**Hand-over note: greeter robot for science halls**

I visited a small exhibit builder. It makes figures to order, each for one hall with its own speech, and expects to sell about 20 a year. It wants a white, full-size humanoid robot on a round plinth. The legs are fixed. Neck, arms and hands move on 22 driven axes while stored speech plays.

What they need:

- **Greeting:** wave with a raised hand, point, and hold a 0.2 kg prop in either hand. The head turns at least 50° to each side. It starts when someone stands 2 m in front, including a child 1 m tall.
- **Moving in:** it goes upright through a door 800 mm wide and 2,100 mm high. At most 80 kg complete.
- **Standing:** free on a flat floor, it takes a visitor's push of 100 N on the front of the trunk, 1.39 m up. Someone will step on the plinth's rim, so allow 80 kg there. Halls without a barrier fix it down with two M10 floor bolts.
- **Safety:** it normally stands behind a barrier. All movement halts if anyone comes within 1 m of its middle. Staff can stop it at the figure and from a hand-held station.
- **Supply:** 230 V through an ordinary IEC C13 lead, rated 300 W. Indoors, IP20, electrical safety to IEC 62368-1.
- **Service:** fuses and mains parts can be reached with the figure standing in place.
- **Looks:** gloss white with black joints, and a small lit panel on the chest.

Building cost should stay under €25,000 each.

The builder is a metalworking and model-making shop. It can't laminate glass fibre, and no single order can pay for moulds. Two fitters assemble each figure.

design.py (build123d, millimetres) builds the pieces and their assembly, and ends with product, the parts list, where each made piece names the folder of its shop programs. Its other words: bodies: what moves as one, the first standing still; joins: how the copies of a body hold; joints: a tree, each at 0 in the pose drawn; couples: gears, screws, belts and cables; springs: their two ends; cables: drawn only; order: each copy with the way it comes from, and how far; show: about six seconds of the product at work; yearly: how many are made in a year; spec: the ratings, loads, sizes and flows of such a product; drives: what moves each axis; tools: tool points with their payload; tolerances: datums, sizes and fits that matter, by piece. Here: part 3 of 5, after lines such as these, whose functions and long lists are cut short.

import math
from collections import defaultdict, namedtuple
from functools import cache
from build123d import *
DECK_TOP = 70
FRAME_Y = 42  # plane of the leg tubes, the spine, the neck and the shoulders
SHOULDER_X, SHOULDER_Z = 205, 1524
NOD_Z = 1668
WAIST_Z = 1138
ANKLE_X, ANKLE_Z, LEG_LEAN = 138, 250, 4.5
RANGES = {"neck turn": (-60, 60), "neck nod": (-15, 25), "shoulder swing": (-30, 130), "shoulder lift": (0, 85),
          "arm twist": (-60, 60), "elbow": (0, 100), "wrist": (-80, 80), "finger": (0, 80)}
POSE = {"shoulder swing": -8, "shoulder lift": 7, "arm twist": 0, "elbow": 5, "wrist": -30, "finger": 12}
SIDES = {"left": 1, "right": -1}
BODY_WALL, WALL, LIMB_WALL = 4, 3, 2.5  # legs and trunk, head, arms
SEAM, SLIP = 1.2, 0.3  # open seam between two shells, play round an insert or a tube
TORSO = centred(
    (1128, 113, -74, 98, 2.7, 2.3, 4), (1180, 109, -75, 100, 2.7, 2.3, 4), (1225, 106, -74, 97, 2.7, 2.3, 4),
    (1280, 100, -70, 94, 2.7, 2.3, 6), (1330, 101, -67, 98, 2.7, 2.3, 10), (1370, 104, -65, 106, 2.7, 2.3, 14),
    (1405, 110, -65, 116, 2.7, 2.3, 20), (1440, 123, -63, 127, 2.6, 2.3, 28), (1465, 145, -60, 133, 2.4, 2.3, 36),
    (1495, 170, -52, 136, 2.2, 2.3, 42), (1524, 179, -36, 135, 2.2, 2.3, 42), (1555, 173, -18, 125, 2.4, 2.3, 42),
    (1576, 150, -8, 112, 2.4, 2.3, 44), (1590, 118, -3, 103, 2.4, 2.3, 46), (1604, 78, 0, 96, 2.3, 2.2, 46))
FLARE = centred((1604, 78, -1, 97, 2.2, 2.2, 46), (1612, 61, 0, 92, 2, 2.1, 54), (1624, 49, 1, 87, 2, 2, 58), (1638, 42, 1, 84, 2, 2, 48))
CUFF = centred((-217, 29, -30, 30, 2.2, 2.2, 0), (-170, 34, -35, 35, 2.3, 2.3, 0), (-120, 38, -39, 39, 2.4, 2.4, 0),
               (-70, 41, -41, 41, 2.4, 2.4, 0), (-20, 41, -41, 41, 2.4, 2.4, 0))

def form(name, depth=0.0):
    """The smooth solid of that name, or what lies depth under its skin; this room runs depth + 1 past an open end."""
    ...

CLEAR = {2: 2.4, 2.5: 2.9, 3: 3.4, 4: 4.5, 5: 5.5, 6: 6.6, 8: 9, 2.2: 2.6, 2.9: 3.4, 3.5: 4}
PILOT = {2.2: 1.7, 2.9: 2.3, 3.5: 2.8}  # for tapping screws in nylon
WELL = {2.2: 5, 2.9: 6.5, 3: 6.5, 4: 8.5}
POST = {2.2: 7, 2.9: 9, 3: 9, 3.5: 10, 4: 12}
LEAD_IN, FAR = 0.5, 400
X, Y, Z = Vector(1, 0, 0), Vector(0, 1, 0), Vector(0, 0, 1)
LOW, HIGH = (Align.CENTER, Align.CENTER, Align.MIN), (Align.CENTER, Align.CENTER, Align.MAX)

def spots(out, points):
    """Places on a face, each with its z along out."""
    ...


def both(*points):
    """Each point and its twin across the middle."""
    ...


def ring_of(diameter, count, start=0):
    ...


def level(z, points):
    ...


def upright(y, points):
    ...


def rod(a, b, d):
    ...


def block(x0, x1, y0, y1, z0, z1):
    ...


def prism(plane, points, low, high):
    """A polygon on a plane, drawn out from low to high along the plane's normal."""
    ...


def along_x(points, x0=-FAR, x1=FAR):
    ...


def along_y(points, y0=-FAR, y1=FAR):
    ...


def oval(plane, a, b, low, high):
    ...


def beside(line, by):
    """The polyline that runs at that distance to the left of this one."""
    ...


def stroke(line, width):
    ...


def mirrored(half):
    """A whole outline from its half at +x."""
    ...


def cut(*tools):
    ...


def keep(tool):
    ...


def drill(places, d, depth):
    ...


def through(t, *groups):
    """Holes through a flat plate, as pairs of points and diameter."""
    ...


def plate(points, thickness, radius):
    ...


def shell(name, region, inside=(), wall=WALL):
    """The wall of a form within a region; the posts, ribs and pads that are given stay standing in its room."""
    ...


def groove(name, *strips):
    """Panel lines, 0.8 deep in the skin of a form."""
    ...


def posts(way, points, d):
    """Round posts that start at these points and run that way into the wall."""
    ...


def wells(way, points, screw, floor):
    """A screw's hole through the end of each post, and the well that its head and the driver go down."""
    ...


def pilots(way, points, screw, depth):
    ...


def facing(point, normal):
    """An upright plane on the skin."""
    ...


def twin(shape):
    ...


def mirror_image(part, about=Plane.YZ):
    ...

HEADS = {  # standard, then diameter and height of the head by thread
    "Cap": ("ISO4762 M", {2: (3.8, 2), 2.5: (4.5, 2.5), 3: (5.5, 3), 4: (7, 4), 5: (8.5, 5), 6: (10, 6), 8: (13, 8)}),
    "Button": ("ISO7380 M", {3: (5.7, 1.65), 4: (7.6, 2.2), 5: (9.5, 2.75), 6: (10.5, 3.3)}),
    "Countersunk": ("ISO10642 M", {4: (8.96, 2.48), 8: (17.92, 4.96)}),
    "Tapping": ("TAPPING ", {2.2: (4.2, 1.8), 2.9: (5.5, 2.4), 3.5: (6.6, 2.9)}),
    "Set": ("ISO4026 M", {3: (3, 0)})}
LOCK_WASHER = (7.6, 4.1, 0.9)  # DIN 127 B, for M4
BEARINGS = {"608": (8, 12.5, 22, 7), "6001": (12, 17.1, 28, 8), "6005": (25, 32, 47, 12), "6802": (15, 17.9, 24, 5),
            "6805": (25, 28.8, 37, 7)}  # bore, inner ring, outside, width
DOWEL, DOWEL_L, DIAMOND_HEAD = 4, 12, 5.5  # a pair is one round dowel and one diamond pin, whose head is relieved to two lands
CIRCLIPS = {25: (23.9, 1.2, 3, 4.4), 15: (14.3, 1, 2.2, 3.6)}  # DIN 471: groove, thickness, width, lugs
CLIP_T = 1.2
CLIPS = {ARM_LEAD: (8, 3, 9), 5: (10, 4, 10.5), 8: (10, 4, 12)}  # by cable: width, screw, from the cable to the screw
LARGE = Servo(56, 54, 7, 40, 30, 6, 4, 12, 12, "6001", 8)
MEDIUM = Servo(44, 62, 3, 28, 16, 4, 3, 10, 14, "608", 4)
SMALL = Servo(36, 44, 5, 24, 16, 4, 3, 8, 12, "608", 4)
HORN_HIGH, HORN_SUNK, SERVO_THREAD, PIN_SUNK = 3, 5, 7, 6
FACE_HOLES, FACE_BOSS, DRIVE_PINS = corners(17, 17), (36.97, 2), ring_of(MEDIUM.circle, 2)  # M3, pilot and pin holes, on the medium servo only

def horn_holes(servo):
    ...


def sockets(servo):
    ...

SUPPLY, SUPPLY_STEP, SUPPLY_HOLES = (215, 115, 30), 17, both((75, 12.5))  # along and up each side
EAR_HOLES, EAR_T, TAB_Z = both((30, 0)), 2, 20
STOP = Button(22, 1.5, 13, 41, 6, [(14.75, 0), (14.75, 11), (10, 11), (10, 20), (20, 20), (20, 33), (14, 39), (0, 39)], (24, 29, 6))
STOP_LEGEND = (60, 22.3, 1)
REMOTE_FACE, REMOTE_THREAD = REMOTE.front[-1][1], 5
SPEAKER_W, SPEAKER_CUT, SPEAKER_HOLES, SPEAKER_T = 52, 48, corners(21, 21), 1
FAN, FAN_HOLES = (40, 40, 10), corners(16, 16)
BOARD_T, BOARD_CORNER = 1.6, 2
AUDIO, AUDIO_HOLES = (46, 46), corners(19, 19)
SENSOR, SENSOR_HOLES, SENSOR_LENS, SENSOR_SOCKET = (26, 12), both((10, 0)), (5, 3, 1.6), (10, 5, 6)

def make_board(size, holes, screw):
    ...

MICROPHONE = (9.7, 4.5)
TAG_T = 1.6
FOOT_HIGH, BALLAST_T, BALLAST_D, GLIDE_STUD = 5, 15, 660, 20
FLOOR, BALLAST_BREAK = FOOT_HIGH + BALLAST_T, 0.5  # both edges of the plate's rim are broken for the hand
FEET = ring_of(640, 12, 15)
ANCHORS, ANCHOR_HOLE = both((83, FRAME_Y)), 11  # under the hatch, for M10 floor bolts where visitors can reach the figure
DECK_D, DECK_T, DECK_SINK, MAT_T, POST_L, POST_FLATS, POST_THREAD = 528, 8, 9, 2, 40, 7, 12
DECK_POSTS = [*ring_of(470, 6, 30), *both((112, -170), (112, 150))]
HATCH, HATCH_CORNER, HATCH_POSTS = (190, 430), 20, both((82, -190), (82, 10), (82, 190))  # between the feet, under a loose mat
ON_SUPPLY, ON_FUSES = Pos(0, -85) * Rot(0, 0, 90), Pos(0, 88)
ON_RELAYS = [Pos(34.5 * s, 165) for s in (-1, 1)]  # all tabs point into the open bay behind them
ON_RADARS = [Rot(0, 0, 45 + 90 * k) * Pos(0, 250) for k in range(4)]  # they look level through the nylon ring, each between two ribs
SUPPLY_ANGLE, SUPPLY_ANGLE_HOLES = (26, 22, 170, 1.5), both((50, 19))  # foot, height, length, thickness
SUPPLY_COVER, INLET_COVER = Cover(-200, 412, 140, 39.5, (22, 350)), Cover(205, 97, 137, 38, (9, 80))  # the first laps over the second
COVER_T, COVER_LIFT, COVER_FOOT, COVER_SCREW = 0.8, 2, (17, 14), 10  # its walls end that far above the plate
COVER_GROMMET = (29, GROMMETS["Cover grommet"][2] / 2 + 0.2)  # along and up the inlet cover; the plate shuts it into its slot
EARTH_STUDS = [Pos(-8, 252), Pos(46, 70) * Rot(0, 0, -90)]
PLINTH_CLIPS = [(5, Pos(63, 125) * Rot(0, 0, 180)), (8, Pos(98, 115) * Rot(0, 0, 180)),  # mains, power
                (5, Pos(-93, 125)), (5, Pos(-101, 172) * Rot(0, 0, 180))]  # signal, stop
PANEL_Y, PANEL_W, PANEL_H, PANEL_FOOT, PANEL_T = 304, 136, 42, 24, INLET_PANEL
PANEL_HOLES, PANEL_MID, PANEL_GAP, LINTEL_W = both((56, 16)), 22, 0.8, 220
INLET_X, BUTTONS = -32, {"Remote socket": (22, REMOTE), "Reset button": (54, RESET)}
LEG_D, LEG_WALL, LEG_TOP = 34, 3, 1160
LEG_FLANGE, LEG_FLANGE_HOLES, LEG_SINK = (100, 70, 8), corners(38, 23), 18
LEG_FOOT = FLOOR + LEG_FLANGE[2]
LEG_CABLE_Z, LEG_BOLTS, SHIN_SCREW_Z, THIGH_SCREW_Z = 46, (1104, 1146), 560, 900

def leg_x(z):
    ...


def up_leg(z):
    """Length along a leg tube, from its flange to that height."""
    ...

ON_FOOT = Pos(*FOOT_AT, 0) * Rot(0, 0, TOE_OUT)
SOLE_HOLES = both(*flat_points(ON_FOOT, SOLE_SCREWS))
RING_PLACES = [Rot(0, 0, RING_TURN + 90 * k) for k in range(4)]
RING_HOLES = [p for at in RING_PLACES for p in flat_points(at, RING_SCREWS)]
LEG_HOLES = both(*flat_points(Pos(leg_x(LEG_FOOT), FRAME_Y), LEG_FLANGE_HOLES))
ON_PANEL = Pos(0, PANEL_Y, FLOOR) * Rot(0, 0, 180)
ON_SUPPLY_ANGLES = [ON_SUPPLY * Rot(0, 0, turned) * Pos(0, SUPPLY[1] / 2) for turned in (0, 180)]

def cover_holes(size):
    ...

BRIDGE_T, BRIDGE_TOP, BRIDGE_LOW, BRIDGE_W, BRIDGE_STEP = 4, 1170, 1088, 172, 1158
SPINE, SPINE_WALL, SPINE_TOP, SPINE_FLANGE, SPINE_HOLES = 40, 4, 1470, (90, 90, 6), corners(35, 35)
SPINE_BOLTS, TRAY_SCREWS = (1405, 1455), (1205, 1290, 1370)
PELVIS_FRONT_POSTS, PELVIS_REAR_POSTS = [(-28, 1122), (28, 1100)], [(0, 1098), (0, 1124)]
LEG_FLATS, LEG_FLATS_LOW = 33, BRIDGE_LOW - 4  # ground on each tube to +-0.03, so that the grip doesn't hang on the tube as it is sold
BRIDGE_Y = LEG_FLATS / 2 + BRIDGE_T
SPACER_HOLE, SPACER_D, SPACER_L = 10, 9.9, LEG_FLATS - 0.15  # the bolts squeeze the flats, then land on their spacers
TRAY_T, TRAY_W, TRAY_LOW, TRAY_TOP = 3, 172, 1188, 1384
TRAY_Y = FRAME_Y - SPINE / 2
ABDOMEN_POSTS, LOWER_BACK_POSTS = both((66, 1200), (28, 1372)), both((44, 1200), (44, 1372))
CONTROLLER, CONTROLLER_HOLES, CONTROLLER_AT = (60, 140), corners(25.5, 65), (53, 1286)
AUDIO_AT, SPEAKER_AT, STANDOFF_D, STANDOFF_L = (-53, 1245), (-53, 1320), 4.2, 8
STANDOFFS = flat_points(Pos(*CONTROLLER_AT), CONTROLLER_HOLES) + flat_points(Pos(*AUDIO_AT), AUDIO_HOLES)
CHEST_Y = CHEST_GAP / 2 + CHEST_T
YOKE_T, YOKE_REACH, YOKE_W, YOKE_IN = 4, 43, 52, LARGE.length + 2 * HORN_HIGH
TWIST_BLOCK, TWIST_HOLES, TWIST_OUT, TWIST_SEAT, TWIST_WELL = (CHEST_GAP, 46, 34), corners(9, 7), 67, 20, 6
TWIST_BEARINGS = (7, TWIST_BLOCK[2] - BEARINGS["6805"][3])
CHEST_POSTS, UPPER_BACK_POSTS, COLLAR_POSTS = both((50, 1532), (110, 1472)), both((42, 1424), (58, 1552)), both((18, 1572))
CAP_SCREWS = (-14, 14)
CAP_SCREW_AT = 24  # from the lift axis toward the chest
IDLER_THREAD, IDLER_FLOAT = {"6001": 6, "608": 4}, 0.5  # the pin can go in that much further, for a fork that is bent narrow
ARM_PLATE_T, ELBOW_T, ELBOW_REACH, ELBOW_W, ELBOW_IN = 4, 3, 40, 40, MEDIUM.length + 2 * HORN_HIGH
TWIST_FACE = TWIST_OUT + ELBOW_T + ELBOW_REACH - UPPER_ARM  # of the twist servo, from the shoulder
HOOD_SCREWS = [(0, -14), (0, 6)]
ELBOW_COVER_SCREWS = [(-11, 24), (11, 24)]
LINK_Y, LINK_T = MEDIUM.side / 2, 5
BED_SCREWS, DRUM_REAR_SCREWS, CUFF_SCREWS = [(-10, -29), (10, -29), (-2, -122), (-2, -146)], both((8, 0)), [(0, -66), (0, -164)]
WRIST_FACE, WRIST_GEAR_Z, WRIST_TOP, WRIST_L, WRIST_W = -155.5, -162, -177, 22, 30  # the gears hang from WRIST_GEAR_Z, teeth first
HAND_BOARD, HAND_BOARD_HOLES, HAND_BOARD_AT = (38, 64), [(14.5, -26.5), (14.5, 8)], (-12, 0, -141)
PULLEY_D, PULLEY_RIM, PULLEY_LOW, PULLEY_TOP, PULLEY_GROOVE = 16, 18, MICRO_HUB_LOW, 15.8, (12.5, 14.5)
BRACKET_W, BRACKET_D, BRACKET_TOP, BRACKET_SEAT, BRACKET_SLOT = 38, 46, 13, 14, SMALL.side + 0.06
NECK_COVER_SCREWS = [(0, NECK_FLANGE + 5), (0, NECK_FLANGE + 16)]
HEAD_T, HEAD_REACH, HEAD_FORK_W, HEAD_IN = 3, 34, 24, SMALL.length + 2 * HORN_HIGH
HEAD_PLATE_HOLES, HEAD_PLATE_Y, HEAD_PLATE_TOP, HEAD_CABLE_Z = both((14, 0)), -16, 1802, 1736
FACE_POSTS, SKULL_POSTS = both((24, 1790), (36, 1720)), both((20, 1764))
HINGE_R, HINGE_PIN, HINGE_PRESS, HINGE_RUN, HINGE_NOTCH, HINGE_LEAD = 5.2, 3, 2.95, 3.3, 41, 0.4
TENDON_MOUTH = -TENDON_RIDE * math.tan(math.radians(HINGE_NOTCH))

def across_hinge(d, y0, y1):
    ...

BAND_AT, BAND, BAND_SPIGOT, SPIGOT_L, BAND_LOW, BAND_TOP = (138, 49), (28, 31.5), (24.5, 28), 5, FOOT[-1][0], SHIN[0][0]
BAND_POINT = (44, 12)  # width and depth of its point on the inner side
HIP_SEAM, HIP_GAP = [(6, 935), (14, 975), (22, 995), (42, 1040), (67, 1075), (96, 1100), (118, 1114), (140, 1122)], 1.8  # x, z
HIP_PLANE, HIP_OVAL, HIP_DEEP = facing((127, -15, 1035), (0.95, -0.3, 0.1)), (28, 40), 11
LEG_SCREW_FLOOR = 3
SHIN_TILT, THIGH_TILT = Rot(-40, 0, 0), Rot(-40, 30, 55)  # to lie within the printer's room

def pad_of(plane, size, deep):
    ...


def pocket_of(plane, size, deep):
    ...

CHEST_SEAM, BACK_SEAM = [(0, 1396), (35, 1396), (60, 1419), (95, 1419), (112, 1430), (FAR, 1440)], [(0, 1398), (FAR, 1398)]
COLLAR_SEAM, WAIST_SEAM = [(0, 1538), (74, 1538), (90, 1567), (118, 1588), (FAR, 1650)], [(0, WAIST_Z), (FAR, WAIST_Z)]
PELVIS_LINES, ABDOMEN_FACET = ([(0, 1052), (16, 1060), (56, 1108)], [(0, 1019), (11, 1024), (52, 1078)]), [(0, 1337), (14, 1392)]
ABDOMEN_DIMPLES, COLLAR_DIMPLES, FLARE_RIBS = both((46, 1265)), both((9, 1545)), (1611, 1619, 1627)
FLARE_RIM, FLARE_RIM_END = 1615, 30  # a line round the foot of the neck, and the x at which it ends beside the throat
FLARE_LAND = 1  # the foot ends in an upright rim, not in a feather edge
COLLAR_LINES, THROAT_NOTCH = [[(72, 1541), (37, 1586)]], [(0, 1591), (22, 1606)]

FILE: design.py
TORSO_SIDE, SHAFT_HOLE, TORSO_TOP, NECK_BORE = 156, 76, TORSO[-1][0], 77
VENT_PLANE = facing((94, -34, 1340), (0.94, -0.34, 0))
VENT_STRIPES, VENT_W, VENT_DEEP = [[(-6, -17), (38, 58)], [(-8, -61), (38, 8)]], 11, 12
VENT_BACK = [(-18, -73), (-3, -73), (48, 2), (48, 70), (32, 70), (-18, -12)]
WAIST_SLOT = [(94, 1197), (90, 1156)]
DISPLAY = Plane((0, -60.5, 1452), x_dir=X, z_dir=(-Y).rotate(Axis.X, -8.5))
DISPLAY_OUTLINE, DISPLAY_T = mirrored([(32, -50), (54, -29), (54, 9), (19, 50)]), 3
LIGHT_BAR, LIGHT_AT = (32, 9), 13
LIGHT_BOARD, LIGHT_HOLES, LIGHT_DEEP = (60, 26), both((25, 0)), 14
FAN_AT, FAN_PAD = (0, 84, 1270), 46
STOP_AT, STOP_PAD, STOP_WALL = (0, 137, 1505), 64, 3.5  # the emergency stop, between the shoulder blades
TORSO_FLOOR = 4  # under a screw's head


def between(lower, upper, way):
    """The front (way -1) or the back (1) of the body between two seams."""
    whole = lambda seam, gap: beside([(-x, z) for x, z in seam[:0:-1]] + seam, gap)
    outline = whole(lower, SEAM / 2) + whole(upper, -SEAM / 2)[::-1]
    return along_y(outline, *sorted((FRAME_Y + way * SEAM / 2, way * FAR)))


def front_lines(lines, width=1.2):
    strips = [along_y(stroke(line, width), -FAR, 20) for line in lines]
    return strips + [twin(strip) for strip in strips]


def pelvis_shell(way, inside):
    with BuildPart() as part:
        line = beside(HIP_SEAM, HIP_GAP / 2)
        outline = mirrored([*line, (line[-1][0], WAIST_Z - SEAM / 2)])
        shell("pelvis", along_y(outline, *sorted((FRAME_Y + way * SEAM / 2, way * FAR))), inside, BODY_WALL)
    return part.part


def make_front_pelvis():
    points = upright(FRAME_Y - BRIDGE_Y, PELVIS_FRONT_POSTS)
    with BuildPart() as part:
        add(pelvis_shell(-1, posts(-Y, points, POST[3.5])))
        pilots(-Y, points, 3.5, 15)
        groove("pelvis", *[along_y(stroke([(-x, z) for x, z in line[:0:-1]] + line, 1.2), -FAR, 0) for line in PELVIS_LINES])
    return part.part


def make_rear_pelvis():
    points = upright(FRAME_Y + BRIDGE_Y, PELVIS_REAR_POSTS)
    with BuildPart() as part:
        add(pelvis_shell(1, posts(Y, points, POST[4])))
        wells(Y, points, 4, TORSO_FLOOR)
    return part.part


def vent_stripes(grow, low):
    """The two slanted bars of the left flank."""
    bars = []
    for a, b in VENT_STRIPES:
        with BuildSketch(VENT_PLANE.offset(low)) as bar:
            SlotCenterPoint(((a[0] + b[0]) / 2, (a[1] + b[1]) / 2), b, VENT_W + 2 * grow)
        bars.append(Solid.extrude(bar.sketch.face(), VENT_PLANE.z_dir * 40))
    return bars


def vent_back(grow, thickness):
    return prism(VENT_PLANE, beside(VENT_BACK[-1:] + VENT_BACK + VENT_BACK[:1], 2 - grow)[1:-1], -VENT_DEEP - thickness, -VENT_DEEP)

def make_abdomen():
    points, pad = upright(TRAY_Y - TRAY_T, ABDOMEN_POSTS), prism(VENT_PLANE, VENT_BACK, -VENT_DEEP, 20)
    stripes = [*vent_stripes(SLIP, -VENT_DEEP - 1), vent_back(SLIP, VENT_DEEP)]
    with BuildPart() as part:
        shell("torso", between(WAIST_SEAM, CHEST_SEAM, -1), [*posts(-Y, points, POST[3.5]), pad, twin(pad)], BODY_WALL)
        cut(*stripes, *map(twin, stripes), *[strip.intersect(block(-FAR, FAR, -FAR, -20, 0, 2000)).solid() for strip in front_lines([WAIST_SLOT], 3)])
        pilots(-Y, points, 3.5, 15)
        groove("torso", along_y(mirrored(ABDOMEN_FACET), -FAR, 0), *posts(-Y, upright(0, ABDOMEN_DIMPLES), 6))
    return part.part


@cache
def make_left_flank_vent():
    with BuildPart() as vent:
        add(vent_stripes(0, -VENT_DEEP))
        keep(form("torso"))
        add(vent_back(0, 2))
        cut(*vent_stripes(1.25 - VENT_W / 2, -VENT_DEEP - 3))  # air and sound pass here
    return vent.part


def make_right_flank_vent():
    return mirror_image(make_left_flank_vent())


def display_prism(grow, low, high):
    outline = DISPLAY_OUTLINE
    return prism(DISPLAY, beside(outline[-1:] + outline + outline[:1], -grow)[1:-1], low, high)


def shoulder_walls():
    return [block(s * (TORSO_SIDE - WALL), s * FAR, -FAR, FAR, 0, 2000) for s in (-1, 1)]


def shoulder_cuts():
    shaft = rod((-FAR, FRAME_Y, SHOULDER_Z), (FAR, FRAME_Y, SHOULDER_Z), SHAFT_HOLE)
    cut(*[wall.moved(Pos(s * WALL, 0, 0)) for s, wall in zip((-1, 1), shoulder_walls())])
    cut(shaft.cut(block(-TORSO_SIDE + 2 * WALL, TORSO_SIDE - 2 * WALL, -FAR, FAR, 0, 2000)))


def neck_deck():
    return block(-FAR, FAR, -FAR, FAR, TORSO_TOP - WALL, 2000)


def neck_way():
    return rod((0, FRAME_Y, TORSO_TOP - 20), (0, FRAME_Y, NOD_Z), NECK_BORE)


def on_light_board():
    return Location(DISPLAY) * Pos(0, LIGHT_AT, -LIGHT_DEEP - BOARD_T)


def make_chest():
    points = upright(FRAME_Y - CHEST_Y, CHEST_POSTS)
    bosses = [(on_light_board() * Pos(x, y, BOARD_T)).position for x, y in LIGHT_HOLES]
    with BuildPart() as part:
        shell("torso", between(CHEST_SEAM, COLLAR_SEAM, -1), [*posts(-Y, points, POST[3.5]), *shoulder_walls(), *posts(DISPLAY.z_dir, bosses, POST[2.2])], BODY_WALL)
        add(display_prism(WALL, -DISPLAY_T - WALL, -0.5))
        shoulder_cuts()
        cut(display_prism(SLIP, -DISPLAY_T, 20))
        with BuildSketch(DISPLAY):
            with Locations((0, LIGHT_AT)):
                RectangleRounded(LIGHT_BAR[0] - 3, LIGHT_BAR[1] - 2, 2)
        extrude(amount=-LIGHT_DEEP, mode=Mode.SUBTRACT)
        pilots(-Y, points, 3.5, 15)
        pilots(DISPLAY.z_dir, bosses, 2.2, 7)
    return part.part


def make_display():
    with BuildPart() as pane:
        plate(DISPLAY_OUTLINE, DISPLAY_T, 1)
        with BuildSketch():
            with Locations((0, LIGHT_AT)):
                RectangleRounded(LIGHT_BAR[0] + 0.2, LIGHT_BAR[1] + 0.2, 2.1)
        extrude(amount=DISPLAY_T, mode=Mode.SUBTRACT)
    return pane.part


def make_light_bar():
    with BuildPart() as bar:
        with BuildSketch():
            RectangleRounded(*LIGHT_BAR, 2)
        extrude(amount=DISPLAY_T)
    return bar.part


def throat(grow):
    return along_y(mirrored([(x, z - grow) for x, z in THROAT_NOTCH]), -FAR, FRAME_Y)


def make_collar():
    points = upright(FRAME_Y - CHEST_Y, COLLAR_POSTS)
    with BuildPart() as part:
        shell("torso", between(COLLAR_SEAM, [(0, 1700), (FAR, 1700)], -1), [*posts(-Y, points, POST[3]), neck_deck()], BODY_WALL)
        cut(neck_way(), throat(0.5))
        wells(-Y, points, 3, TORSO_FLOOR)
        groove("torso", *front_lines(COLLAR_LINES), *posts(-Y, upright(0, COLLAR_DIMPLES), 4), block(-0.8, 0.8, -FAR, 20, COLLAR_SEAM[0][1], THROAT_NOTCH[0][1] + 1))
    return part.part


def make_upper_back():
    points = upright(FRAME_Y + CHEST_Y, UPPER_BACK_POSTS)
    with BuildPart() as part:
        shell("torso", between(BACK_SEAM, [(0, 1700), (FAR, 1700)], 1), [*posts(Y, points, POST[4]), *shoulder_walls(), neck_deck()], BODY_WALL)
        shoulder_cuts()
        add(rod(STOP_AT, Vector(STOP_AT) - Y * 6, STOP_PAD))
        cut(neck_way())
        drill(spots(Y, [STOP_AT]), STOP_LEGEND[1], STOP_WALL)
        drill(spots(Y, [Vector(STOP_AT) - Y * STOP_WALL]), STOP.nut[1] + 9, 10)
        wells(Y, points, 4, TORSO_FLOOR)
    return part.part


def make_lower_back():
    points, (x, y, z) = upright(TRAY_Y, LOWER_BACK_POSTS), FAN_AT
    with BuildPart() as part:
        pad = block(x - FAN_PAD / 2, x + FAN_PAD / 2, y, FAR, z - FAN_PAD / 2, z + FAN_PAD / 2)
        shell("torso", between(WAIST_SEAM, BACK_SEAM, 1), [*posts(Y, points, POST[4]), pad], BODY_WALL)
        add([rod(p, (p[0], FRAME_Y + 1, p[2]), POST[4]) for p in points])
        wells(Y, points, 3, TORSO_FLOOR)
        pilots(Y, [(x + u, y, z + v) for u, v in FAN_HOLES], 2.9, 7.5)
        with BuildSketch(Plane.XZ.offset(-y)):
            with Locations((x, z)):
                with GridLocations(0, 6, 1, 6):
                    Rectangle(FAN[0], 4)
                Circle(FAN[0] / 2 - 1.5, mode=Mode.INTERSECT)
        extrude(amount=-30, mode=Mode.SUBTRACT)
    return part.part


# ---------------------------------------------------------------- neck and head shells
NECK_R, NECK_BALL, NECK_LOW, NECK_TOP, THROAT_RIBS = 36.5, 40, -50, 14, (-44, -30.5, -19, -12, -5)
JAW = [(-FAR, 1649), (-15, 1649), (12, 1682), (FRAME_Y, 1684), (100, 1672), (FAR, 1672)]  # y, z; bowed and turned, it passes over the flare
CHIN_W, CHIN_TOP, CHIN_RIBS, HEAD_SEAM = 38, 1675, (1655, 1661, 1667), 0.6
EYE_PLANE, EYE, EYE_DEEP = facing((29, -31, 1738), (0.44, -0.9, 0)), (13, 6), 4.5
BROW_DIP = 10  # the sensor and its pane look down, to see children and seated visitors too
BROW_PLANE, BROW_WINDOW, BROW_DEEP = facing((0, -42.5, 1775), (-Y).rotate(Axis.X, BROW_DIP)), (6, 8), 1
LENS_GAP = 0.4  # so near to a thin pane, the sensor doesn't see its own reflection
SENSOR_DEEP, SENSOR_PAD = BROW_DEEP + LENS_GAP + SENSOR_LENS[2], (46, 22, 10)
SENSOR_BRIDGE, SENSOR_SCREWS, SENSOR_PEG = (40, 18, 3), both((16, 0)), (2, 1.4)
SENSOR_CORD, SENSOR_RING_ROOM = 2, 1.55  # an O-ring on each peg is squeezed to this between the post and the sensor
TEMPLE_PLANE, TEMPLE, TEMPLE_DEEP, EAR_D = facing((57, 17, 1734), (1, 0, 0)), (21, 34), 8, 22
POD, POD_AT = (27, 27, 30), (0, 2, 1836)
LIMB_FLOOR = 3.5  # under a screw's head


def half_space(way, y=0.0, gap=HEAD_SEAM):
    return block(-FAR, FAR, y + way * gap / 2, way * FAR, -FAR, 2000)


def flare_shell(way):
    shell("flare", half_space(way, FRAME_Y, SEAM), [block(-FAR, FAR, -FAR, FAR, FLARE[-1][0] - WALL, 2000), block(-FAR, FAR, -FAR, FAR, 0, TORSO_TOP + 2)])
    foot = split(bisect_by=Plane.XY.offset(TORSO_TOP + FLARE_LAND)).faces().sort_by(Axis.Z)[0]
    extrude(foot, FLARE_LAND, dir=-Z)
    groove("flare", block(-FAR, FAR, -FAR, FAR, FLARE_RIM - 0.6, FLARE_RIM + 0.6).cut(block(-FLARE_RIM_END, FLARE_RIM_END, -FAR, FRAME_Y, 0, 2000)))


def make_front_flare():
    with BuildPart() as part:
        flare_shell(-1)
        add(form("torso").intersect(throat(0)).solid().cut(block(-FAR, FAR, 6, FAR, 0, 2000)))
        cut(neck_way())
        groove("flare", *[block(-13, 13, -FAR, FRAME_Y, z - 1, z + 1) for z in FLARE_RIBS])
    return part.part


def make_rear_flare():
    with BuildPart() as part:
        flare_shell(1)
        cut(neck_way())
    return part.part


def neck_solid(depth):
    ball = Solid.make_sphere(NECK_BALL - depth).fuse(rod((0, 0, 0), (0, 0, NECK_LOW), 2 * (NECK_R - depth)))
    return ball.cut(block(-FAR, FAR, -FAR, FAR, NECK_TOP, FAR))


def make_neck_cover():
    points = upright(-BRACKET_D / 2, NECK_COVER_SCREWS)
    with BuildPart() as cover:
        add(neck_solid(0))
        keep(half_space(-1))
        cut(neck_solid(LIMB_WALL).cut(*posts(-Y, points, POST[3])))
        wells(-Y, points, 3, LIMB_FLOOR)
        cut(*[block(-13, 13, -FAR, 0, z - 1, z + 1).cut(neck_solid(1)) for z in THROAT_RIBS])
    return cover.part


def above_jaw(way):
    return along_x(JAW + [(FAR, 2000), (-FAR, 2000)]).intersect(half_space(way, FRAME_Y)).solid()


def chin_room():
    return block(-CHIN_W / 2, CHIN_W / 2, -FAR, 0, 0, CHIN_TOP)


def pod_prism(grow, low, high):
    with BuildSketch(Plane(POD_AT).offset(low)) as outline:
        RectangleRounded(POD[0] + 2 * grow, POD[1] + 2 * grow, 6 + grow)
    return Solid.extrude(outline.sketch.face(), Z * (high - low))


def on_sensor():
    return Location(BROW_PLANE) * Pos(0, 0, -SENSOR_DEEP) * Rot(0, 180, 0)


def on_sensor_bridge():
    return on_sensor() * Pos(0, 0, SENSOR_PAD[2] - SENSOR_DEEP)


def make_sensor_ring():
    with BuildPart() as ring:
        Torus((SENSOR_PEG[0] + SENSOR_CORD) / 2, SENSOR_CORD / 2)
    return ring.part


def make_sensor_bridge():
    """Two pegs place the sensor, and an O-ring on each holds it on the floor of its pocket; the plug goes through the window."""
    post_end = SENSOR_DEEP + BOARD_T + SENSOR_RING_ROOM - SENSOR_PAD[2]
    with BuildPart() as bridge:
        with BuildSketch():
            RectangleRounded(*SENSOR_BRIDGE[:2], 5)
            with Locations((0, -SENSOR_SOCKET[1] / 2)):
                RectangleRounded(SENSOR_SOCKET[0] + 3, SENSOR_SOCKET[1] + 3, 1, mode=Mode.SUBTRACT)
        extrude(amount=SENSOR_BRIDGE[2])
        with Locations(*level(post_end, SENSOR_HOLES)):
            Cylinder(WELL[2.2] / 2, -post_end, align=LOW)
            Cylinder(SENSOR_PEG[0] / 2, SENSOR_RING_ROOM + SENSOR_PEG[1], align=HIGH)
        through(SENSOR_BRIDGE[2], (SENSOR_SCREWS, CLEAR[2.2]))
    return bridge.part


def make_face_mask():
    points = upright(FRAME_Y + HEAD_PLATE_Y, FACE_POSTS)
    inlays = ((EYE_PLANE, EYE, EYE_DEEP), (TEMPLE_PLANE, TEMPLE, TEMPLE_DEEP))
    pads, pockets = [pad_of(*inlay) for inlay in inlays], [pocket_of(*inlay) for inlay in inlays]
    in_brow = lambda size, play, low, high: prism(BROW_PLANE, mirrored([(size[0] / 2 + play, s * (size[1] / 2 + play)) for s in (-1, 1)]), low, high)
    with BuildPart() as face:
        shell("head", above_jaw(-1), [*posts(-Y, points, POST[2.9]), *pads, *map(twin, pads), pod_prism(2.5, -2, POD[2]),
                                      in_brow(SENSOR_PAD, 0, -SENSOR_PAD[2], 5)])
        cut(*pockets, *map(twin, pockets), pocket_of(BROW_PLANE, BROW_WINDOW, BROW_DEEP), pod_prism(SLIP, 0, POD[2]), chin_room())
        cut(in_brow(SENSOR, SLIP, -SENSOR_PAD[2], -SENSOR_DEEP), in_brow(SENSOR_LENS, 2 * SLIP, -SENSOR_DEEP, 0))
        drill([Pos(*POD_AT)], 6, 3)
        drill([on_sensor_bridge() * Pos(x, y, 0) for x, y in SENSOR_SCREWS], PILOT[2.2], 5.8)
        pilots(-Y, points, 2.9, 12)
    return face.part


def make_skull():
    points = upright(FRAME_Y + HEAD_PLATE_Y + HEAD_T, SKULL_POSTS)
    with BuildPart() as skull:
        shell("head", above_jaw(1), posts(Y, points, POST[3]))
        add([rod(p, (p[0], FRAME_Y + 1, p[2]), POST[3]) for p in points])
        wells(Y, points, 3, TORSO_FLOOR)
    return skull.part


def make_chin():
    with BuildPart() as chin:
        shell("head", above_jaw(-1).intersect(chin_room()).solid())  # open below, like the jaw
        groove("head", *[block(-13, 13, -FAR, -15, z - 1, z + 1) for z in CHIN_RIBS])
    return chin.part


def make_eye():
    with BuildPart() as eye:
        with BuildSketch():
            Ellipse(*EYE)
            split(bisect_by=Plane.XZ)
        revolve(axis=Axis.X)
        split(bisect_by=Plane.XY)
    return eye.part


def make_brow_window():
    with BuildPart() as window:
        with BuildSketch():
            Ellipse(*BROW_WINDOW)
        extrude(amount=BROW_DEEP)
    return window.part


@cache
def make_left_temple():
    with BuildPart() as panel:
        add(form("head"))
        keep(oval(TEMPLE_PLANE, *TEMPLE, -TEMPLE_DEEP, 20))
        with Locations(TEMPLE_PLANE.offset(-TEMPLE_DEEP)):
            Cylinder(EAR_D / 2, TEMPLE_DEEP + 2, align=LOW)
        drill([Location(TEMPLE_PLANE.offset(2))], EAR_D - 8, 1.5)
    return panel.part


def make_right_temple():
    return mirror_image(make_left_temple())


def make_crown_pod():
    with BuildPart() as pod:
        add(pod_prism(0, 0, POD[2]))
        fillet(pod.edges().group_by(Axis.Z)[-1], 3)
        drill([Pos(*POD_AT) * Rot(180, 0, 0)], MICROPHONE[0] + 0.1, POD[2] - 3)
        drill([Pos(*POD_AT) * Pos(x, 0, POD[2]) for x in (-2.8, 0, 2.8)], 1.6, 3)
    return pod.part


# ---------------------------------------------------------------- arm shells, each about its own joint with the chest toward -x
CAP_R, CAP_RING, CAP_FACE, CAP_GROOVE, CAP_LIP = 55.5, 58, -47, -36, 42
CAP_SLOT, CAP_SLOT_TOP, HOOD_R, HOOD_W, HOOD_ARC, RUN_GAP = 64, 36, 51, 70, (-45, 39), 2.5
# The armpit is a closed pocket that stays 15 wide, with no gap of over 6 into the joint
GUARD_R, GUARD_W, GUARD_T, GUARD_END = 39.5, 57, 2, -21  # the inner hood's drum, and the x at which it ends
GUARD_PLAN, GUARD_LOW = [(-34, 22), (-29, GUARD_W / 2), (-10, GUARD_W / 2)], -66  # its skirt, which runs down into the sleeve
WIPER_Z, WIPER_END, SLEEVE_NOTCH = -YOKE_W / 2 - 1, -36.5, -30  # the cap's shelf beside that drum, and where the sleeve is cut down
CAP_CREASE = (-18, 28, 10, 14)  # from x to x, from z to z
SLEEVE_SCREWS = [*both((MEDIUM.across, TWIST_FACE + MEDIUM.length - MEDIUM.end))]
SLEEVE_LOW_SCREW, SLEEVE_LINE = (0, TWIST_FACE - TWIST_BLOCK[2] / 2), -76
ELBOW_SLOT, ELBOW_BROW, ELBOW_HEEL, ELBOW_BOSS = 66, 36, -14, 30
DRUM_R, DRUM_W, DRUM_RIBS = 37, 62, (120, 140, 160, 200)
DRUM_END, DRUM_GATE = 1.5, (-15, -1, 6.5)  # the rear half's end wall, and the lead's way through it: from z to z, and how deep
APRON, TONGUE, TONGUE_LOW = [(-29.2, -20), (-24, -51), (-46, -56.5)], 38, -68  # y, z
CUFF_HEEL, CUFF_POSTS, WRIST_HOLE = 46.5, both((29, -82), (21, -188)), 22
HEEL_TOP, HEEL_ARCH = -24, 50  # this arch trims the rear cuff's top to a land of 1


def cap_solid(depth):
    """A ball on a drum; the drum's rim shows on the inside too, its groove only on the outside."""
    r, ring, face = CAP_R - depth, CAP_RING - depth, CAP_FACE + depth
    with BuildSketch(Plane.XZ) as half:
        with BuildLine():
            Polyline((r, 0), (face, 0), (face, ring - 4), (face + 4, ring), (CAP_GROOVE + 6, ring), (0, r))
            CenterArc((0, 0), r, 0, 90)
        make_face()
    return Solid.revolve(half.sketch.face(), 360, Axis.X)


def ray(degrees):
    return ring_of(2 * FAR, 1, degrees)[0]


def cap_screws():
    return [(-CAP_SCREW_AT, -YOKE_IN / 2 - YOKE_T, z) for z in CAP_SCREWS]


def hood_screws(way=1):
    return [(way * (LARGE.side / 2 + ARM_PLATE_T), y, z) for y, z in HOOD_SCREWS]


@cache
def make_front_cap():
    points, side, under = cap_screws(), -CAP_SLOT / 2, WIPER_Z - LIMB_WALL
    armpit = [block(-FAR, GUARD_PLAN[-1][0], side - LIMB_WALL, side, -FAR, WIPER_Z).cut(across_hinge(2 * (GUARD_R + GUARD_T), -FAR, 0)),
              block(-FAR, WIPER_END, side, 0, under, WIPER_Z)]
    with BuildPart() as cap:
        add(cap_solid(0))
        keep(half_space(-1))
        cut(cap_solid(LIMB_WALL).cut(*posts(-Y, points, POST[3]), *armpit))
        cut(rod((-FAR, 0, 0), (CAP_GROOVE - 5, 0, 0), 2 * CAP_LIP).cut(*armpit))
        cut(along_y([(-FAR, -FAR), (FAR, -FAR), ray(CAP_SLOT_TOP), (0, 0), (0, under), (-FAR, under)], side, 0))
        cut(block(CAP_GROOVE - 1, CAP_GROOVE + 0.5, -FAR, 0, -FAR, FAR).cut(cap_solid(1)))
        cut(block(*CAP_CREASE[:2], -FAR, 0, *CAP_CREASE[2:]).cut(cap_solid(1)))
        wells(-Y, points, 3, LIMB_FLOOR)
    return cap.part


def make_hood():
    points = hood_screws()
    with BuildPart() as hood:
        Sphere(HOOD_R, rotation=(90, 90, 0))
        keep(along_y([(0, 0), *map(ray, HOOD_ARC)], -HOOD_W / 2, HOOD_W / 2))
        cut(Solid.make_sphere(HOOD_R - LIMB_WALL).rotate(Axis.Z, 180).cut(*posts(X, points, POST[3])))
        wells(X, points, 3, LIMB_WALL)
    return hood.part


def make_inner_hood():
    """It turns with the arm, and keeps the underside of the joint shut at every lift."""
    points, half = hood_screws(-1), GUARD_W / 2
    plan = [(x, -y) for x, y in GUARD_PLAN[::-1]] + GUARD_PLAN
    with BuildPart() as hood:
        add(across_hinge(2 * GUARD_R, -half, half))
        keep(block(-FAR, GUARD_END, -half, half, -FAR, FAR))
        add(prism(Plane.XY, plan, GUARD_LOW, 0))
        add(form("sleeve", LIMB_WALL + 0.5).intersect(block(-FAR, SLEEVE_NOTCH, -FAR, FAR, GUARD_LOW, GUARD_LOW + GUARD_T)))
        cut(across_hinge(2 * (GUARD_R - GUARD_T), -half, half).cut(*posts(-X, points, POST[3])))
        cut(prism(Plane.XY, beside(plan, -GUARD_T), GUARD_LOW, 0), *posts(Y, upright(-half, SLEEVE_SCREWS), POST[3] + 2))
        wells(-X, points, 3, LIMB_WALL)
    return hood.part


def sleeve_screws():
    return upright(-MEDIUM.side / 2, SLEEVE_SCREWS) + upright(-TWIST_BLOCK[1] / 2, [SLEEVE_LOW_SCREW])


@cache
def make_front_sleeve():
    with BuildPart() as sleeve:
        shell("sleeve", half_space(-1), posts(-Y, sleeve_screws(), POST[3]), LIMB_WALL)
        cut(cap_solid(-RUN_GAP))
        cut(block(-FAR, SLEEVE_NOTCH, -FAR, 0, GUARD_LOW + GUARD_T, 0))
        wells(-Y, sleeve_screws(), 3, LIMB_FLOOR)
        groove("sleeve", block(-FAR, FAR, -FAR, 0, SLEEVE_LINE - 0.5, SLEEVE_LINE + 0.5))
    return sleeve.part


def elbow_screws():
    return [(ELBOW_IN / 2 + ELBOW_T, y, z) for y, z in ELBOW_COVER_SCREWS]


@cache
def make_left_elbow_cover():
    slot = [(-FAR, ELBOW_BROW), (0, ELBOW_BROW), (0, ELBOW_HEEL), (FAR, ELBOW_HEEL), (FAR, -FAR), (-FAR, -FAR)]
    with BuildPart() as cover:
        shell("elbow", block(HEAD_SEAM / 2, FAR, -FAR, FAR, -FAR, FAR), posts(X, elbow_screws(), POST[3]), LIMB_WALL)
        cut(along_x(slot, 0, ELBOW_SLOT / 2))
        wells(X, elbow_screws(), 3, LIMB_FLOOR)
        groove("elbow", rod((0, 0, 0), (FAR, 0, 0), ELBOW_BOSS).cut(rod((0, 0, 0), (FAR, 0, 0), ELBOW_BOSS - 4)))
    return cover.part


def drum_half(way, points):
    """Half of the drum round the elbow's servo."""
    barrel = lambda r: rod((-DRUM_W / 2, 0, 0), (DRUM_W / 2, 0, 0), 2 * r)
    add(barrel(DRUM_R))
    keep(block(-FAR, FAR, way * HEAD_SEAM / 2, way * FAR, APRON[0][1] - 0.5 + way / 2, FAR))
    cut(barrel(DRUM_R - LIMB_WALL).cut(*posts(Y * way, points, POST[3])))
    wells(Y * way, points, 3, LIMB_FLOOR)


def tongue(grow):
    with BuildSketch(Plane.XZ) as outline:
        with Locations((0, TONGUE_LOW - grow)):
            RectangleRounded(TONGUE + 2 * grow, 60, 11 + grow, align=(Align.CENTER, Align.MIN))
    return Solid.extrude(outline.sketch.face(), -Y * FAR)


def front_drum_screws():
    return upright(-MEDIUM.side / 2, both((MEDIUM.length / 2 - MEDIUM.end, MEDIUM.across)))


def below_apron(by):
    line = beside(APRON[1:], by)
    return along_x([(FAR, -FAR), (-FAR, -FAR), (-FAR, line[1][1]), line[1], line[0], (0, -CUFF_HEEL + 1), (0, 0), (FAR, 0)])


def make_front_drum():
    with BuildPart() as drum:
        add(along_x(stroke(APRON, LIMB_WALL), -DRUM_W / 2, DRUM_W / 2))
        add(tongue(0).intersect(below_apron(0)).solid().cut(form("cuff", LIMB_WALL)))
        keep(form("cuff"))
        apron = drum.part
    with BuildPart() as drum:
        drum_half(-1, front_drum_screws())
        cut(*[block(-FAR, FAR, DRUM_R - 1, FAR, -1, 1).rotate(Axis.X, a) for a in DRUM_RIBS])
        add(apron)
    return drum.part


def make_rear_drum():
    low, high, deep = DRUM_GATE
    end = rod((-DRUM_W / 2, 0, 0), (DRUM_END - DRUM_W / 2, 0, 0), 2 * DRUM_R).intersect(block(-FAR, 0, LINK_Y + SLIP, FAR, APRON[0][1], FAR)).solid()
    with BuildPart() as drum:
        drum_half(1, upright(LINK_Y + LINK_T, DRUM_REAR_SCREWS))
        add(end.cut(block(-FAR, 0, 0, LINK_Y + deep, low, high)))
    return drum.part


def cuff_shell(way, inside):
    floor = block(-FAR, FAR, -FAR, FAR, -FAR, CUFF[0][0] + LIMB_WALL)
    shell("cuff", below_apron(LIMB_WALL / 2 + 0.5).intersect(half_space(way)).solid(), [floor, *inside], LIMB_WALL)
    cut(rod((-FAR, 0, 0), (FAR, 0, 0), 2 * CUFF_HEEL), rod((0, 0, -FAR), (0, 0, WRIST_TOP), WRIST_HOLE))


def make_front_cuff():
    points = upright(-HEAD_SEAM / 2, CUFF_POSTS)
    with BuildPart() as cuff:
        cuff_shell(-1, posts(-Y, points, POST[2.2]))
        cut(tongue(0.5))
        pilots(-Y, points, 2.2, 9)
    return cuff.part


def make_rear_cuff():
    points, on_link = upright(-HEAD_SEAM / 2, CUFF_POSTS), upright(LINK_Y + LINK_T, CUFF_SCREWS)
    with BuildPart() as cuff:
        cuff_shell(1, [*posts(Y, points, POST[2.2]), *posts(Y, on_link, POST[3])])
        arch = HEEL_TOP - HEEL_ARCH
        cut(block(-FAR, FAR, LINK_Y, FAR, -CUFF_HEEL, 0).cut(rod((0, 0, arch), (0, FAR, arch), 2 * HEEL_ARCH)))
        add([rod(p, Vector(p) + Y, POST[2.2]) for p in points])
        wells(Y, points, 2.2, LIMB_WALL)
        wells(Y, on_link, 3, LIMB_FLOOR)
    return cuff.part


def make_rear_cap():
    return mirror_image(make_front_cap(), Plane.XZ)


def make_rear_sleeve():
    return mirror_image(make_front_sleeve(), Plane.XZ)


def make_right_elbow_cover():
    return mirror_image(make_left_elbow_cover())


# ---------------------------------------------------------------- circuit boards
CONTROLLER_SOCKETS = {"power": (-7, -59.5), "signal": (16, -58), "left arm": (-15, 57.5), "neck": (0, 54), "right arm": (15, 57.5),
                      "sensor": (23, 24), "guard": (23, 11), "light": (-23, 24), "fan": (23, 0), "audio": (23, -24)}
HAND_SOCKETS = dict(zip(("thumb", "index", "middle", "ring", "little", "wrist"), [(x, y) for y in (-28, -22) for x in (-13.5, -4.5, 5.5)]))
HAND_BUS_SOCKET, LIGHT_SOCKET = (14, -12), (12, -7)


def make_controller_board():
    return make_board(CONTROLLER, CONTROLLER_HOLES, 3)


def make_hand_board():
    return make_board(HAND_BOARD, HAND_BOARD_HOLES, 2.2)


def make_light_board():
    return make_board(LIGHT_BOARD, LIGHT_HOLES, 2.2)


# ---------------------------------------------------------------- where each piece sits, and when it goes in
PLACES, BODIES, SCREWS, DOWELS = defaultdict(list), defaultdict(list), {}, {}
ORDER, JOINS, JOINTS, COUPLES, SPRINGS, DRIVES, TOOLS = [], [], [], [], [], [], []
FRAMES = {}  # each body's own frame, as drawn
FLIP, UPRIGHT = Rot(180, 0, 0), Location(Plane.XZ)
ON_HAND_BOARD = Location(Plane(HAND_BOARD_AT, x_dir=Y, z_dir=-X))
# Degrees of the pulley for a degree of one hinge: the tendon's arm grows from 5.4 to 7.2 as a hinge shuts, and this is its mean
TENDON_PULL = round(2 * TENDON_MOUTH / math.radians(2 * HINGE_NOTCH) / (PULLEY_D / 2), 2)


def numbers(vector):
    return [round(v, 4) + 0 for v in vector]


def aimed(origin, x_dir, z_dir):
    return Location(Plane(origin, x_dir=x_dir, z_dir=z_dir))


class Bench:
    """A frame on one body, with the list of steps in which pieces are put there."""

    def __init__(self, frame, body, steps):
        self.frame, self.body, self.steps = frame, body, steps

    def at(self, frame):
        return Bench(self.frame * frame, self.body, self.steps)

    def on(self, body):
        return Bench(self.frame, body, self.steps)

    def aside(self):
        return Bench(self.frame, self.body, [])

    def point(self, p=(0, 0, 0)):
        return numbers((self.frame * Pos(*p)).position)

    def way(self, direction):
        return numbers((self.frame * Pos(*direction)).position - self.frame.position)

    def place(self, kind, at=Pos()):
        PLACES[kind].append(self.frame * at)
        BODIES[self.body].append(f"{kind}-{len(PLACES[kind])}")
        return BODIES[self.body][-1]

    def step(self, copies, way, travel):
        self.steps.append({"put": copies, "from": self.way(way), "travel": travel} if self.steps else {"put": copies})

    def via(self, *moves):
        """The last step takes several straight moves, from the piece's place outward."""
        self.steps[-1] = {"put": self.steps[-1]["put"], "path": [self.way(move) for move in moves]}

    def put(self, kind, at=Pos(), way=Z, travel=80):
        copy = self.place(kind, at)
        self.step([copy], way, travel)
        return copy

    def put_all(self, kind, places, travel=40, way=Z):
        """Copies that all come from one side; way is taken in their own frame."""
        copies = [self.place(kind, at) for at in places]
        self.at(places[0]).step(copies, way, travel)
        return copies

    def screw(self, head, d, length, places):
        """Machine screws carry a locking patch."""
        kind = f"{head} screw {'' if head == 'Tapping' else 'M'}{d}x{length}"
        SCREWS[kind] = HEADS[head][0] + f"{d}x{length}"
        return self.put_all(kind, places, length + 4)

    def dowel(self, d, length, places, holder, pull=False):
        """Each is tight in the holder, and slides into the other piece."""
        kind = f"{'Pull dowel' if pull else 'Dowel'} {d}x{length}"
        DOWELS[kind] = d, length, pull
        for pin in self.put_all(kind, places, length + 4):
            self.fix(pin, holder, "press")

    def pin_pairs(self, way, points, holder, proud, through=False):
        """Points in twos on the holder's face, which looks that way: a round dowel stands so proud in the first, and in the second a diamond pin
        that takes up the error in their distance. Both are pressed in from that side, or through the holder from behind."""
        firsts, seconds = ([Vector(p) + way * proud for p in points[k::2]] for k in (0, 1))
        self.dowel(DOWEL, DOWEL_L, spots(-way, [p - way * DOWEL_L for p in firsts]) if through else spots(way, firsts), holder)
        places = [aimed(b, a - b, way) for a, b in zip(firsts, seconds)]
        for pin in self.put_all("Diamond pin", places, DOWEL_L + 4, -Z if through else Z):
            self.fix(pin, holder, "press")

    def clip(self, d, at, length=8):
        wide, screw, reach = CLIPS[d]
        self.put_all(f"Cable clip {d}", [at], 15)
        self.screw("Button", screw, length, [at * Pos(reach, 0, 2 * CLIP_T)])

    def take(self, other, way, travel):
        """Puts on what was built aside."""
        name = other.steps[0]["put"][0].lstrip("@").lower() + " unit"
        ORDER.append({"group": name, "steps": other.steps})
        self.step(["@" + name], way, travel)

    def fix(self, copy, to, how):
        JOINS.append([copy, to, how])
        return copy

    def bearing(self, size, at, way, turning):
        """The outer ring stays with this body, the inner one with the other."""
        rings = [self.place(f"Outer ring {size}", at), self.on(turning).place(f"Inner ring {size}", at)]
        self.step(rings, way, BEARINGS[size][3] + 12)
        return rings

    def hinge(self, name, parent, axis, span=None, pose=0):
        """This bench's body turns on the parent, about an axis through its origin."""
        FRAMES[self.body] = self.frame
        JOINTS.append({"name": name, "type": "hinge", "on": parent, "moves": self.body, "at": self.point(), "axis": self.way(axis),
                       **({"range": [end - pose for end in span]} if span else {})})

    def axis(self, side, name, parent, axis):
        self.hinge(f"{side} {name}".strip(), parent, axis, RANGES[name], POSE.get(name, 0))


SERVO_NAMES = {LARGE: "Large servo", MEDIUM: "Medium servo", SMALL: "Small servo"}
RATINGS = {LARGE: (15, 37), MEDIUM: (6, 14), SMALL: (3, 7)}  # rated and peak N m at the horn; the controller stops an axis that stays at its rating
GEAR_YIELD = 0.95  # of a greased spur pair


def bus_servo(case, horn, servo, plugs=2):
    """Takes the benches of the case and of the horn, both on the servo's face."""
    pair = [case.place(f"{SERVO_NAMES[servo]} case"), horn.place(f"{SERVO_NAMES[servo]} horn")]
    case.step(pair, -Z, 40)
    for at in sockets(servo)[:plugs]:
        case.fix(case.put_all("Bus plug", [at], 12)[0], pair[0], "press")  # it is keyed, and latches
    return pair


def drive(joint, by, rating, speed, gain=1.0, brake=False):
    DRIVES.append({"joint": joint, "by": by, "rated": round(rating[0] * gain, 2), "peak": round(rating[1] * gain, 2), "speed": speed, "brake": brake})


def cross_servo(case, fork, servo, plugs=2):
    """A servo that will lie across a fork, with its idler: case is at its middle, fork in the fork's frame."""
    face = aimed((servo.length / 2, 0, 0), Y, X)
    horn = Bench(fork.frame * face, fork.body, case.steps)
    pair = bus_servo(case.at(face), horn, servo, plugs)
    idler = case.at(face).aside()  # the pin goes in with an anvil under the inner ring; then a tube presses the outer ring into the servo
    outer, inner = idler.bearing(servo.idler, Pos(0, 0, -servo.length), -Z, fork.body)
    pin = Bench(horn.frame, horn.body, idler.steps).put(f"Idler pin {servo.idler}", Pos(0, 0, -servo.length - HORN_HIGH), -Z, 20)
    case.fix(pin, inner, "press")
    case.at(face).take(idler, -Z, 20)
    case.fix(outer, pair[0], "press")
    return pair


def close_fork(fork, sheet, servo, t):
    """A screw in the pilot's thread, over a sleeve on the cheek, draws it again when the servo is changed."""
    x, length = servo.length / 2 + HORN_HIGH, {LARGE: 20}.get(servo, 12)
    fork.dowel(servo.pilot, length, spots(X, [(x + length - PIN_SUNK + 1, 0, 0)]), sheet, pull=True)
    fork.screw("Button", servo.thread, 2 * servo.thread + 2, spots(X, [(x + t, u, v) for u, v in horn_holes(servo)]))
    fork.screw("Button", IDLER_THREAD[servo.idler], 12, spots(-X, [(-x - t, 0, 0)]))


def bearing_pair(bench, kind, size, heights, turning, spacer):
    """Gives the housing and the two inner rings. A spacer between these takes the press's force past the balls."""
    housing = bench.put(kind)
    rings = [bench.bearing(size, Pos(0, 0, heights[0]), -Z, turning)]
    bench.on(turning).put(spacer, Pos(0, 0, heights[0] + BEARINGS[size][3]), Z, 30)
    rings.append(bench.bearing(size, Pos(0, 0, heights[1]), Z, turning))
    for outer, inner in rings:
        bench.fix(outer, housing, "press")
    return housing, [inner for outer, inner in rings]

def twist_unit(unit, turning):
    """The bearings and a circlip carry the spindle; the servo comes last, with its face on z = 0 and its boss in their bore."""
    _, inners = bearing_pair(unit, "Twist housing", "6805", TWIST_BEARINGS, turning, "Twist spacer")
    spindle = unit.on(turning)
    shaft = spindle.put("Twist spindle")
    for inner in inners:
        spindle.fix(inner, shaft, "press")
    spindle.put("Circlip 25", Pos(0, 0, TWIST_BEARINGS[0] - CIRCLIPS[25][1]), -Z, 15)
    spindle.pin_pairs(-Z, level(HORN_HIGH, DRIVE_PINS), shaft, PIN_SUNK - 1)
    pair = bus_servo(unit, spindle, MEDIUM)
    unit.screw("Cap", 3, 25, spots(Z, level(TWIST_SEAT, FACE_HOLES)))
    return pair


def panel_button(front, name, t):
    front.put(name)
    front.put(f"{name} nut", Pos(0, 0, -t) * FLIP, -Z, 55)


def build_plinth(stand):
    under = lambda points: spots(-Z, level(FOOT_HIGH, points))
    ballast = stand.put("Ballast plate", Pos(0, 0, FOOT_HIGH))
    for boss in stand.put_all("Anchor boss", spots(Z, level(0, ANCHORS)), way=-Z):
        stand.fix(boss, ballast, "glue")
    stand.put_all("Levelling foot", spots(Z, level(FOOT_HIGH, FEET)), way=-Z)
    floor, sheet_t = stand.at(Pos(0, 0, FLOOR)), SUPPLY_ANGLE[3]
    supply = floor.aside()
    supply.put("Power supply", ON_SUPPLY)
    for at in ON_SUPPLY_ANGLES:
        supply.at(at).put("Supply angle", Pos(), Y, 20)
        supply.at(at).screw("Button", 4, 6, spots(Y, upright(sheet_t, SUPPLY_HOLES)))
    floor.take(supply, Z, 40)
    for at in ON_SUPPLY_ANGLES:
        floor.at(at).screw("Button", 4, 8, spots(Z, level(sheet_t, SUPPLY_ANGLE_HOLES)))
    for kind, at in (("Fuse block", ON_FUSES), *(("Stop relay", at) for at in ON_RELAYS), *(("Guard radar", at) for at in ON_RADARS)):
        floor.put(kind, at)
        floor.at(at).screw("Button", 4, 8, spots(Z, level(EAR_T, EAR_HOLES)))
    floor.put_all("Earth tag", EARTH_STUDS)
    floor.put_all("Lock washer", [at * Pos(0, 0, TAG_T) for at in EARTH_STUDS])
    floor.screw("Button", 4, 10, [at * Pos(0, 0, TAG_T + LOCK_WASHER[2]) for at in EARTH_STUDS])
    for d, at in PLINTH_CLIPS:
        floor.clip(d, at)
    panel = stand.at(ON_PANEL)
    sheet = panel.put("Power panel")
    panel.screw("Button", 4, 8, spots(Z, level(PANEL_T, PANEL_HOLES)))
    front = panel.at(Pos(0, 0, PANEL_MID) * UPRIGHT)
    front.fix(front.put("Mains inlet", Pos(INLET_X, 0, 0)), sheet, "snap")
    for name, (x, size) in BUTTONS.items():
        panel_button(front.at(Pos(x, 0, 0)), name, PANEL_T)
    front.put("Bridging plug", Pos(BUTTONS["Remote socket"][0], 0, REMOTE_FACE), Z, 20)
    tunnel = floor.aside().at(Pos(0, INLET_COVER.start))
    tunnel.put("Inlet cover")
    for s in (-1, 1):
        tunnel.put("Cover grommet", spots(X * s, [(s * INLET_COVER.inside / 2, *COVER_GROMMET)])[0], -Z, 25)
    floor.take(tunnel, Z, 50)
    floor.at(Pos(0, INLET_COVER.start)).screw("Button", 4, 8, spots(Z, level(COVER_T, cover_holes(INLET_COVER))))
    stand.put_all("Deck post", spots(Z, level(FLOOR, HATCH_POSTS)))
    stand.screw("Button", 4, 25, under(HATCH_POSTS))

    legs = stand.aside()
    deck = legs.put("Deck", Pos(0, 0, FLOOR + POST_L))
    legs.put_all("Deck post", spots(Z, level(FLOOR, DECK_POSTS)), way=-Z)
    legs.screw("Countersunk", 4, 16, spots(Z, level(DECK_TOP - MAT_T, DECK_POSTS)))
    legs.fix(legs.put("Deck mat", Pos(0, 0, DECK_TOP - MAT_T)), deck, "glue")
    for side, s in SIDES.items():
        legs.put(f"{side.title()} foot", for_side(ON_FOOT, s))
    legs.screw("Tapping", 3.5, 25, spots(-Z, level(FLOOR + POST_L, SOLE_HOLES)))
    for s in SIDES.values():
        leg = legs.aside().at(Pos(s * leg_x(LEG_FOOT), FRAME_Y, LEG_FOOT) * Rot(0, 0, 90 - 90 * s))
        flange = leg.put("Leg flange", Pos(0, 0, -LEG_FLANGE[2]))
        tube = leg.fix(leg.put("Leg tube", Rot(0, -LEG_LEAN, 0)), flange, "weld")
        leg.fix(leg.at(Rot(0, -LEG_LEAN, 0)).put("Leg grommet", Pos(0, 0, up_leg(LEG_CABLE_Z)), -X, 20), tube, "snap")
        legs.take(leg, -along_leg(s), LEG_TOP)
    stand.take(legs, Z, 80)
    stand.screw("Countersunk", 8, 25, under(LEG_HOLES))
    stand.screw("Button", 4, 25, under(DECK_POSTS))
    rim = stand.aside()
    segment = rim.put("Panel segment", RING_PLACES[0])
    rim.fix(rim.put("Lintel plate", Pos(), -Y, 80), segment, "glue")
    stand.take(rim, Z, 80)
    for at in RING_PLACES[1:]:
        stand.put("Ring segment", at)
    stand.screw("Tapping", 3.5, 25, under(RING_HOLES))


def close_hatch(stand):
    """It comes out between the legs, and lays bare the anchors; the cover under it follows, for the supply, the fuses and the relays."""
    floor, between_legs = stand.at(Pos(0, SUPPLY_COVER.start, FLOOR)), (Z * 60, -Y * (HATCH[1] + 20))
    floor.put("Supply cover")
    floor.via(*between_legs)
    floor.screw("Button", 4, 8, spots(Z, level(COVER_T, cover_holes(SUPPLY_COVER))))
    hatch = stand.put("Hatch", Pos(0, 0, FLOOR + POST_L))
    stand.via(*between_legs)
    stand.screw("Countersunk", 4, 16, spots(Z, level(DECK_TOP - MAT_T, HATCH_POSTS)))
    stand.via(*between_legs)
    stand.fix(stand.put("Hatch mat", Pos(0, 0, DECK_TOP - MAT_T)), hatch, "rests")
    stand.via(*between_legs)


def along_leg(s):
    return Z.rotate(Axis.Y, -s * LEG_LEAN)


def for_side(at, s):
    """The place of a left piece, or of its mirror image on the right."""
    (x, y, z), (a, b, c) = at.position, at.orientation
    return Location((s * x, y, z), (a, s * b, s * c))


def build_legs(stand):
    for side, s in SIDES.items():
        stand.put("Ankle band", Pos(0, (1 - s) * BAND_AT[1], 0) * Rot(0, 0, 90 - 90 * s))
        stand.via(Z * (BAND_POINT[1] + SPIGOT_L + 2), along_leg(s) * 1000)
        for name, tilt, z, travel in (("shin", SHIN_TILT, SHIN_SCREW_Z, 950), ("thigh", THIGH_TILT, THIGH_SCREW_Z, 600)):
            shell_copy = stand.put(f"{side.title()} {name}", for_side(tilt.inverse(), s), along_leg(s), travel)
            stand.screw("Button", 3, 6, spots(Y, [(s * leg_x(z), FRAME_Y + LEG_D / 2 + LEG_SCREW_FLOOR, z)]))
        outward = Vector(s * HIP_PLANE.z_dir.X, HIP_PLANE.z_dir.Y, HIP_PLANE.z_dir.Z)
        stand.fix(stand.put(f"{side.title()} hip insert", Pos(), outward, 30), shell_copy, "glue")


def on_tray(at):
    """A board's frame on the back of the tray, parts to the rear."""
    return aimed((at[0], TRAY_Y - TRAY_T + STANDOFF_L, at[1]), -X, Y)


def build_spine(stand):
    bolts = both(*[(leg_x(z), z) for z in LEG_BOLTS])
    stand.put_all("Bolt spacer", spots(Y, upright(FRAME_Y - SPACER_L / 2, bolts)))
    for s, turned in ((-1, FLIP), (1, Rot(0, 180, 0))):
        stand.put("Pelvis angle", Pos(0, FRAME_Y + s * LEG_FLATS / 2, BRIDGE_TOP) * turned, Z, 120)
    stand.screw("Cap", 6, 50, spots(-Y, upright(FRAME_Y - BRIDGE_Y, bolts)))
    stand.put_all("Lock nut M6", spots(Y, upright(FRAME_Y + BRIDGE_Y, bolts)), 20)
    spine = stand.aside().at(Pos(0, FRAME_Y, BRIDGE_TOP))
    flange = spine.put("Spine flange")
    spine.fix(spine.put("Spine", Pos(0, 0, SPINE_FLANGE[2])), flange, "weld")
    stand.take(spine, Z, 40)
    foot = stand.at(Pos(0, FRAME_Y, BRIDGE_TOP))
    foot.screw("Cap", 6, 20, spots(Z, level(SPINE_FLANGE[2], SPINE_HOLES)))
    for x, y in SPINE_HOLES:
        foot.put("Lock nut M6", Pos(x, y, -BRIDGE_T) * FLIP)
        foot.via(-Z * 13, (0, y, 0))


def build_tray(stand):
    tray = stand.aside()
    face = tray.at(Pos(0, TRAY_Y, 0) * UPRIGHT)
    sheet = face.put("Tray")
    for standoff in face.put_all("Standoff", [Pos(x, z, TRAY_T) * FLIP for x, z in STANDOFFS], 12, -Z):
        face.fix(standoff, sheet, "press")
    for name, at, holes in (("Controller board", CONTROLLER_AT, CONTROLLER_HOLES), ("Audio module", AUDIO_AT, AUDIO_HOLES)):
        board = tray.at(on_tray(at))
        board.put(name)
        board.screw("Button", 3, 6, spots(Z, level(BOARD_T, holes)))
    speaker = face.at(Pos(*SPEAKER_AT, TRAY_T))
    speaker.put("Speaker")
    speaker.screw("Button", 3, 6, spots(Z, level(SPEAKER_T, SPEAKER_HOLES)))
    stand.take(tray, -Y, 80)
    stand.screw("Button", 4, 8, spots(-Y, [(0, TRAY_Y - TRAY_T, z) for z in TRAY_SCREWS]))


def shoulder_frame(s):
    """On the swinging yoke, with +x away from the chest."""
    return Pos(s * SHOULDER_X, FRAME_Y, SHOULDER_Z) * Rot(-POSE["shoulder swing"], 0, 90 - 90 * s)
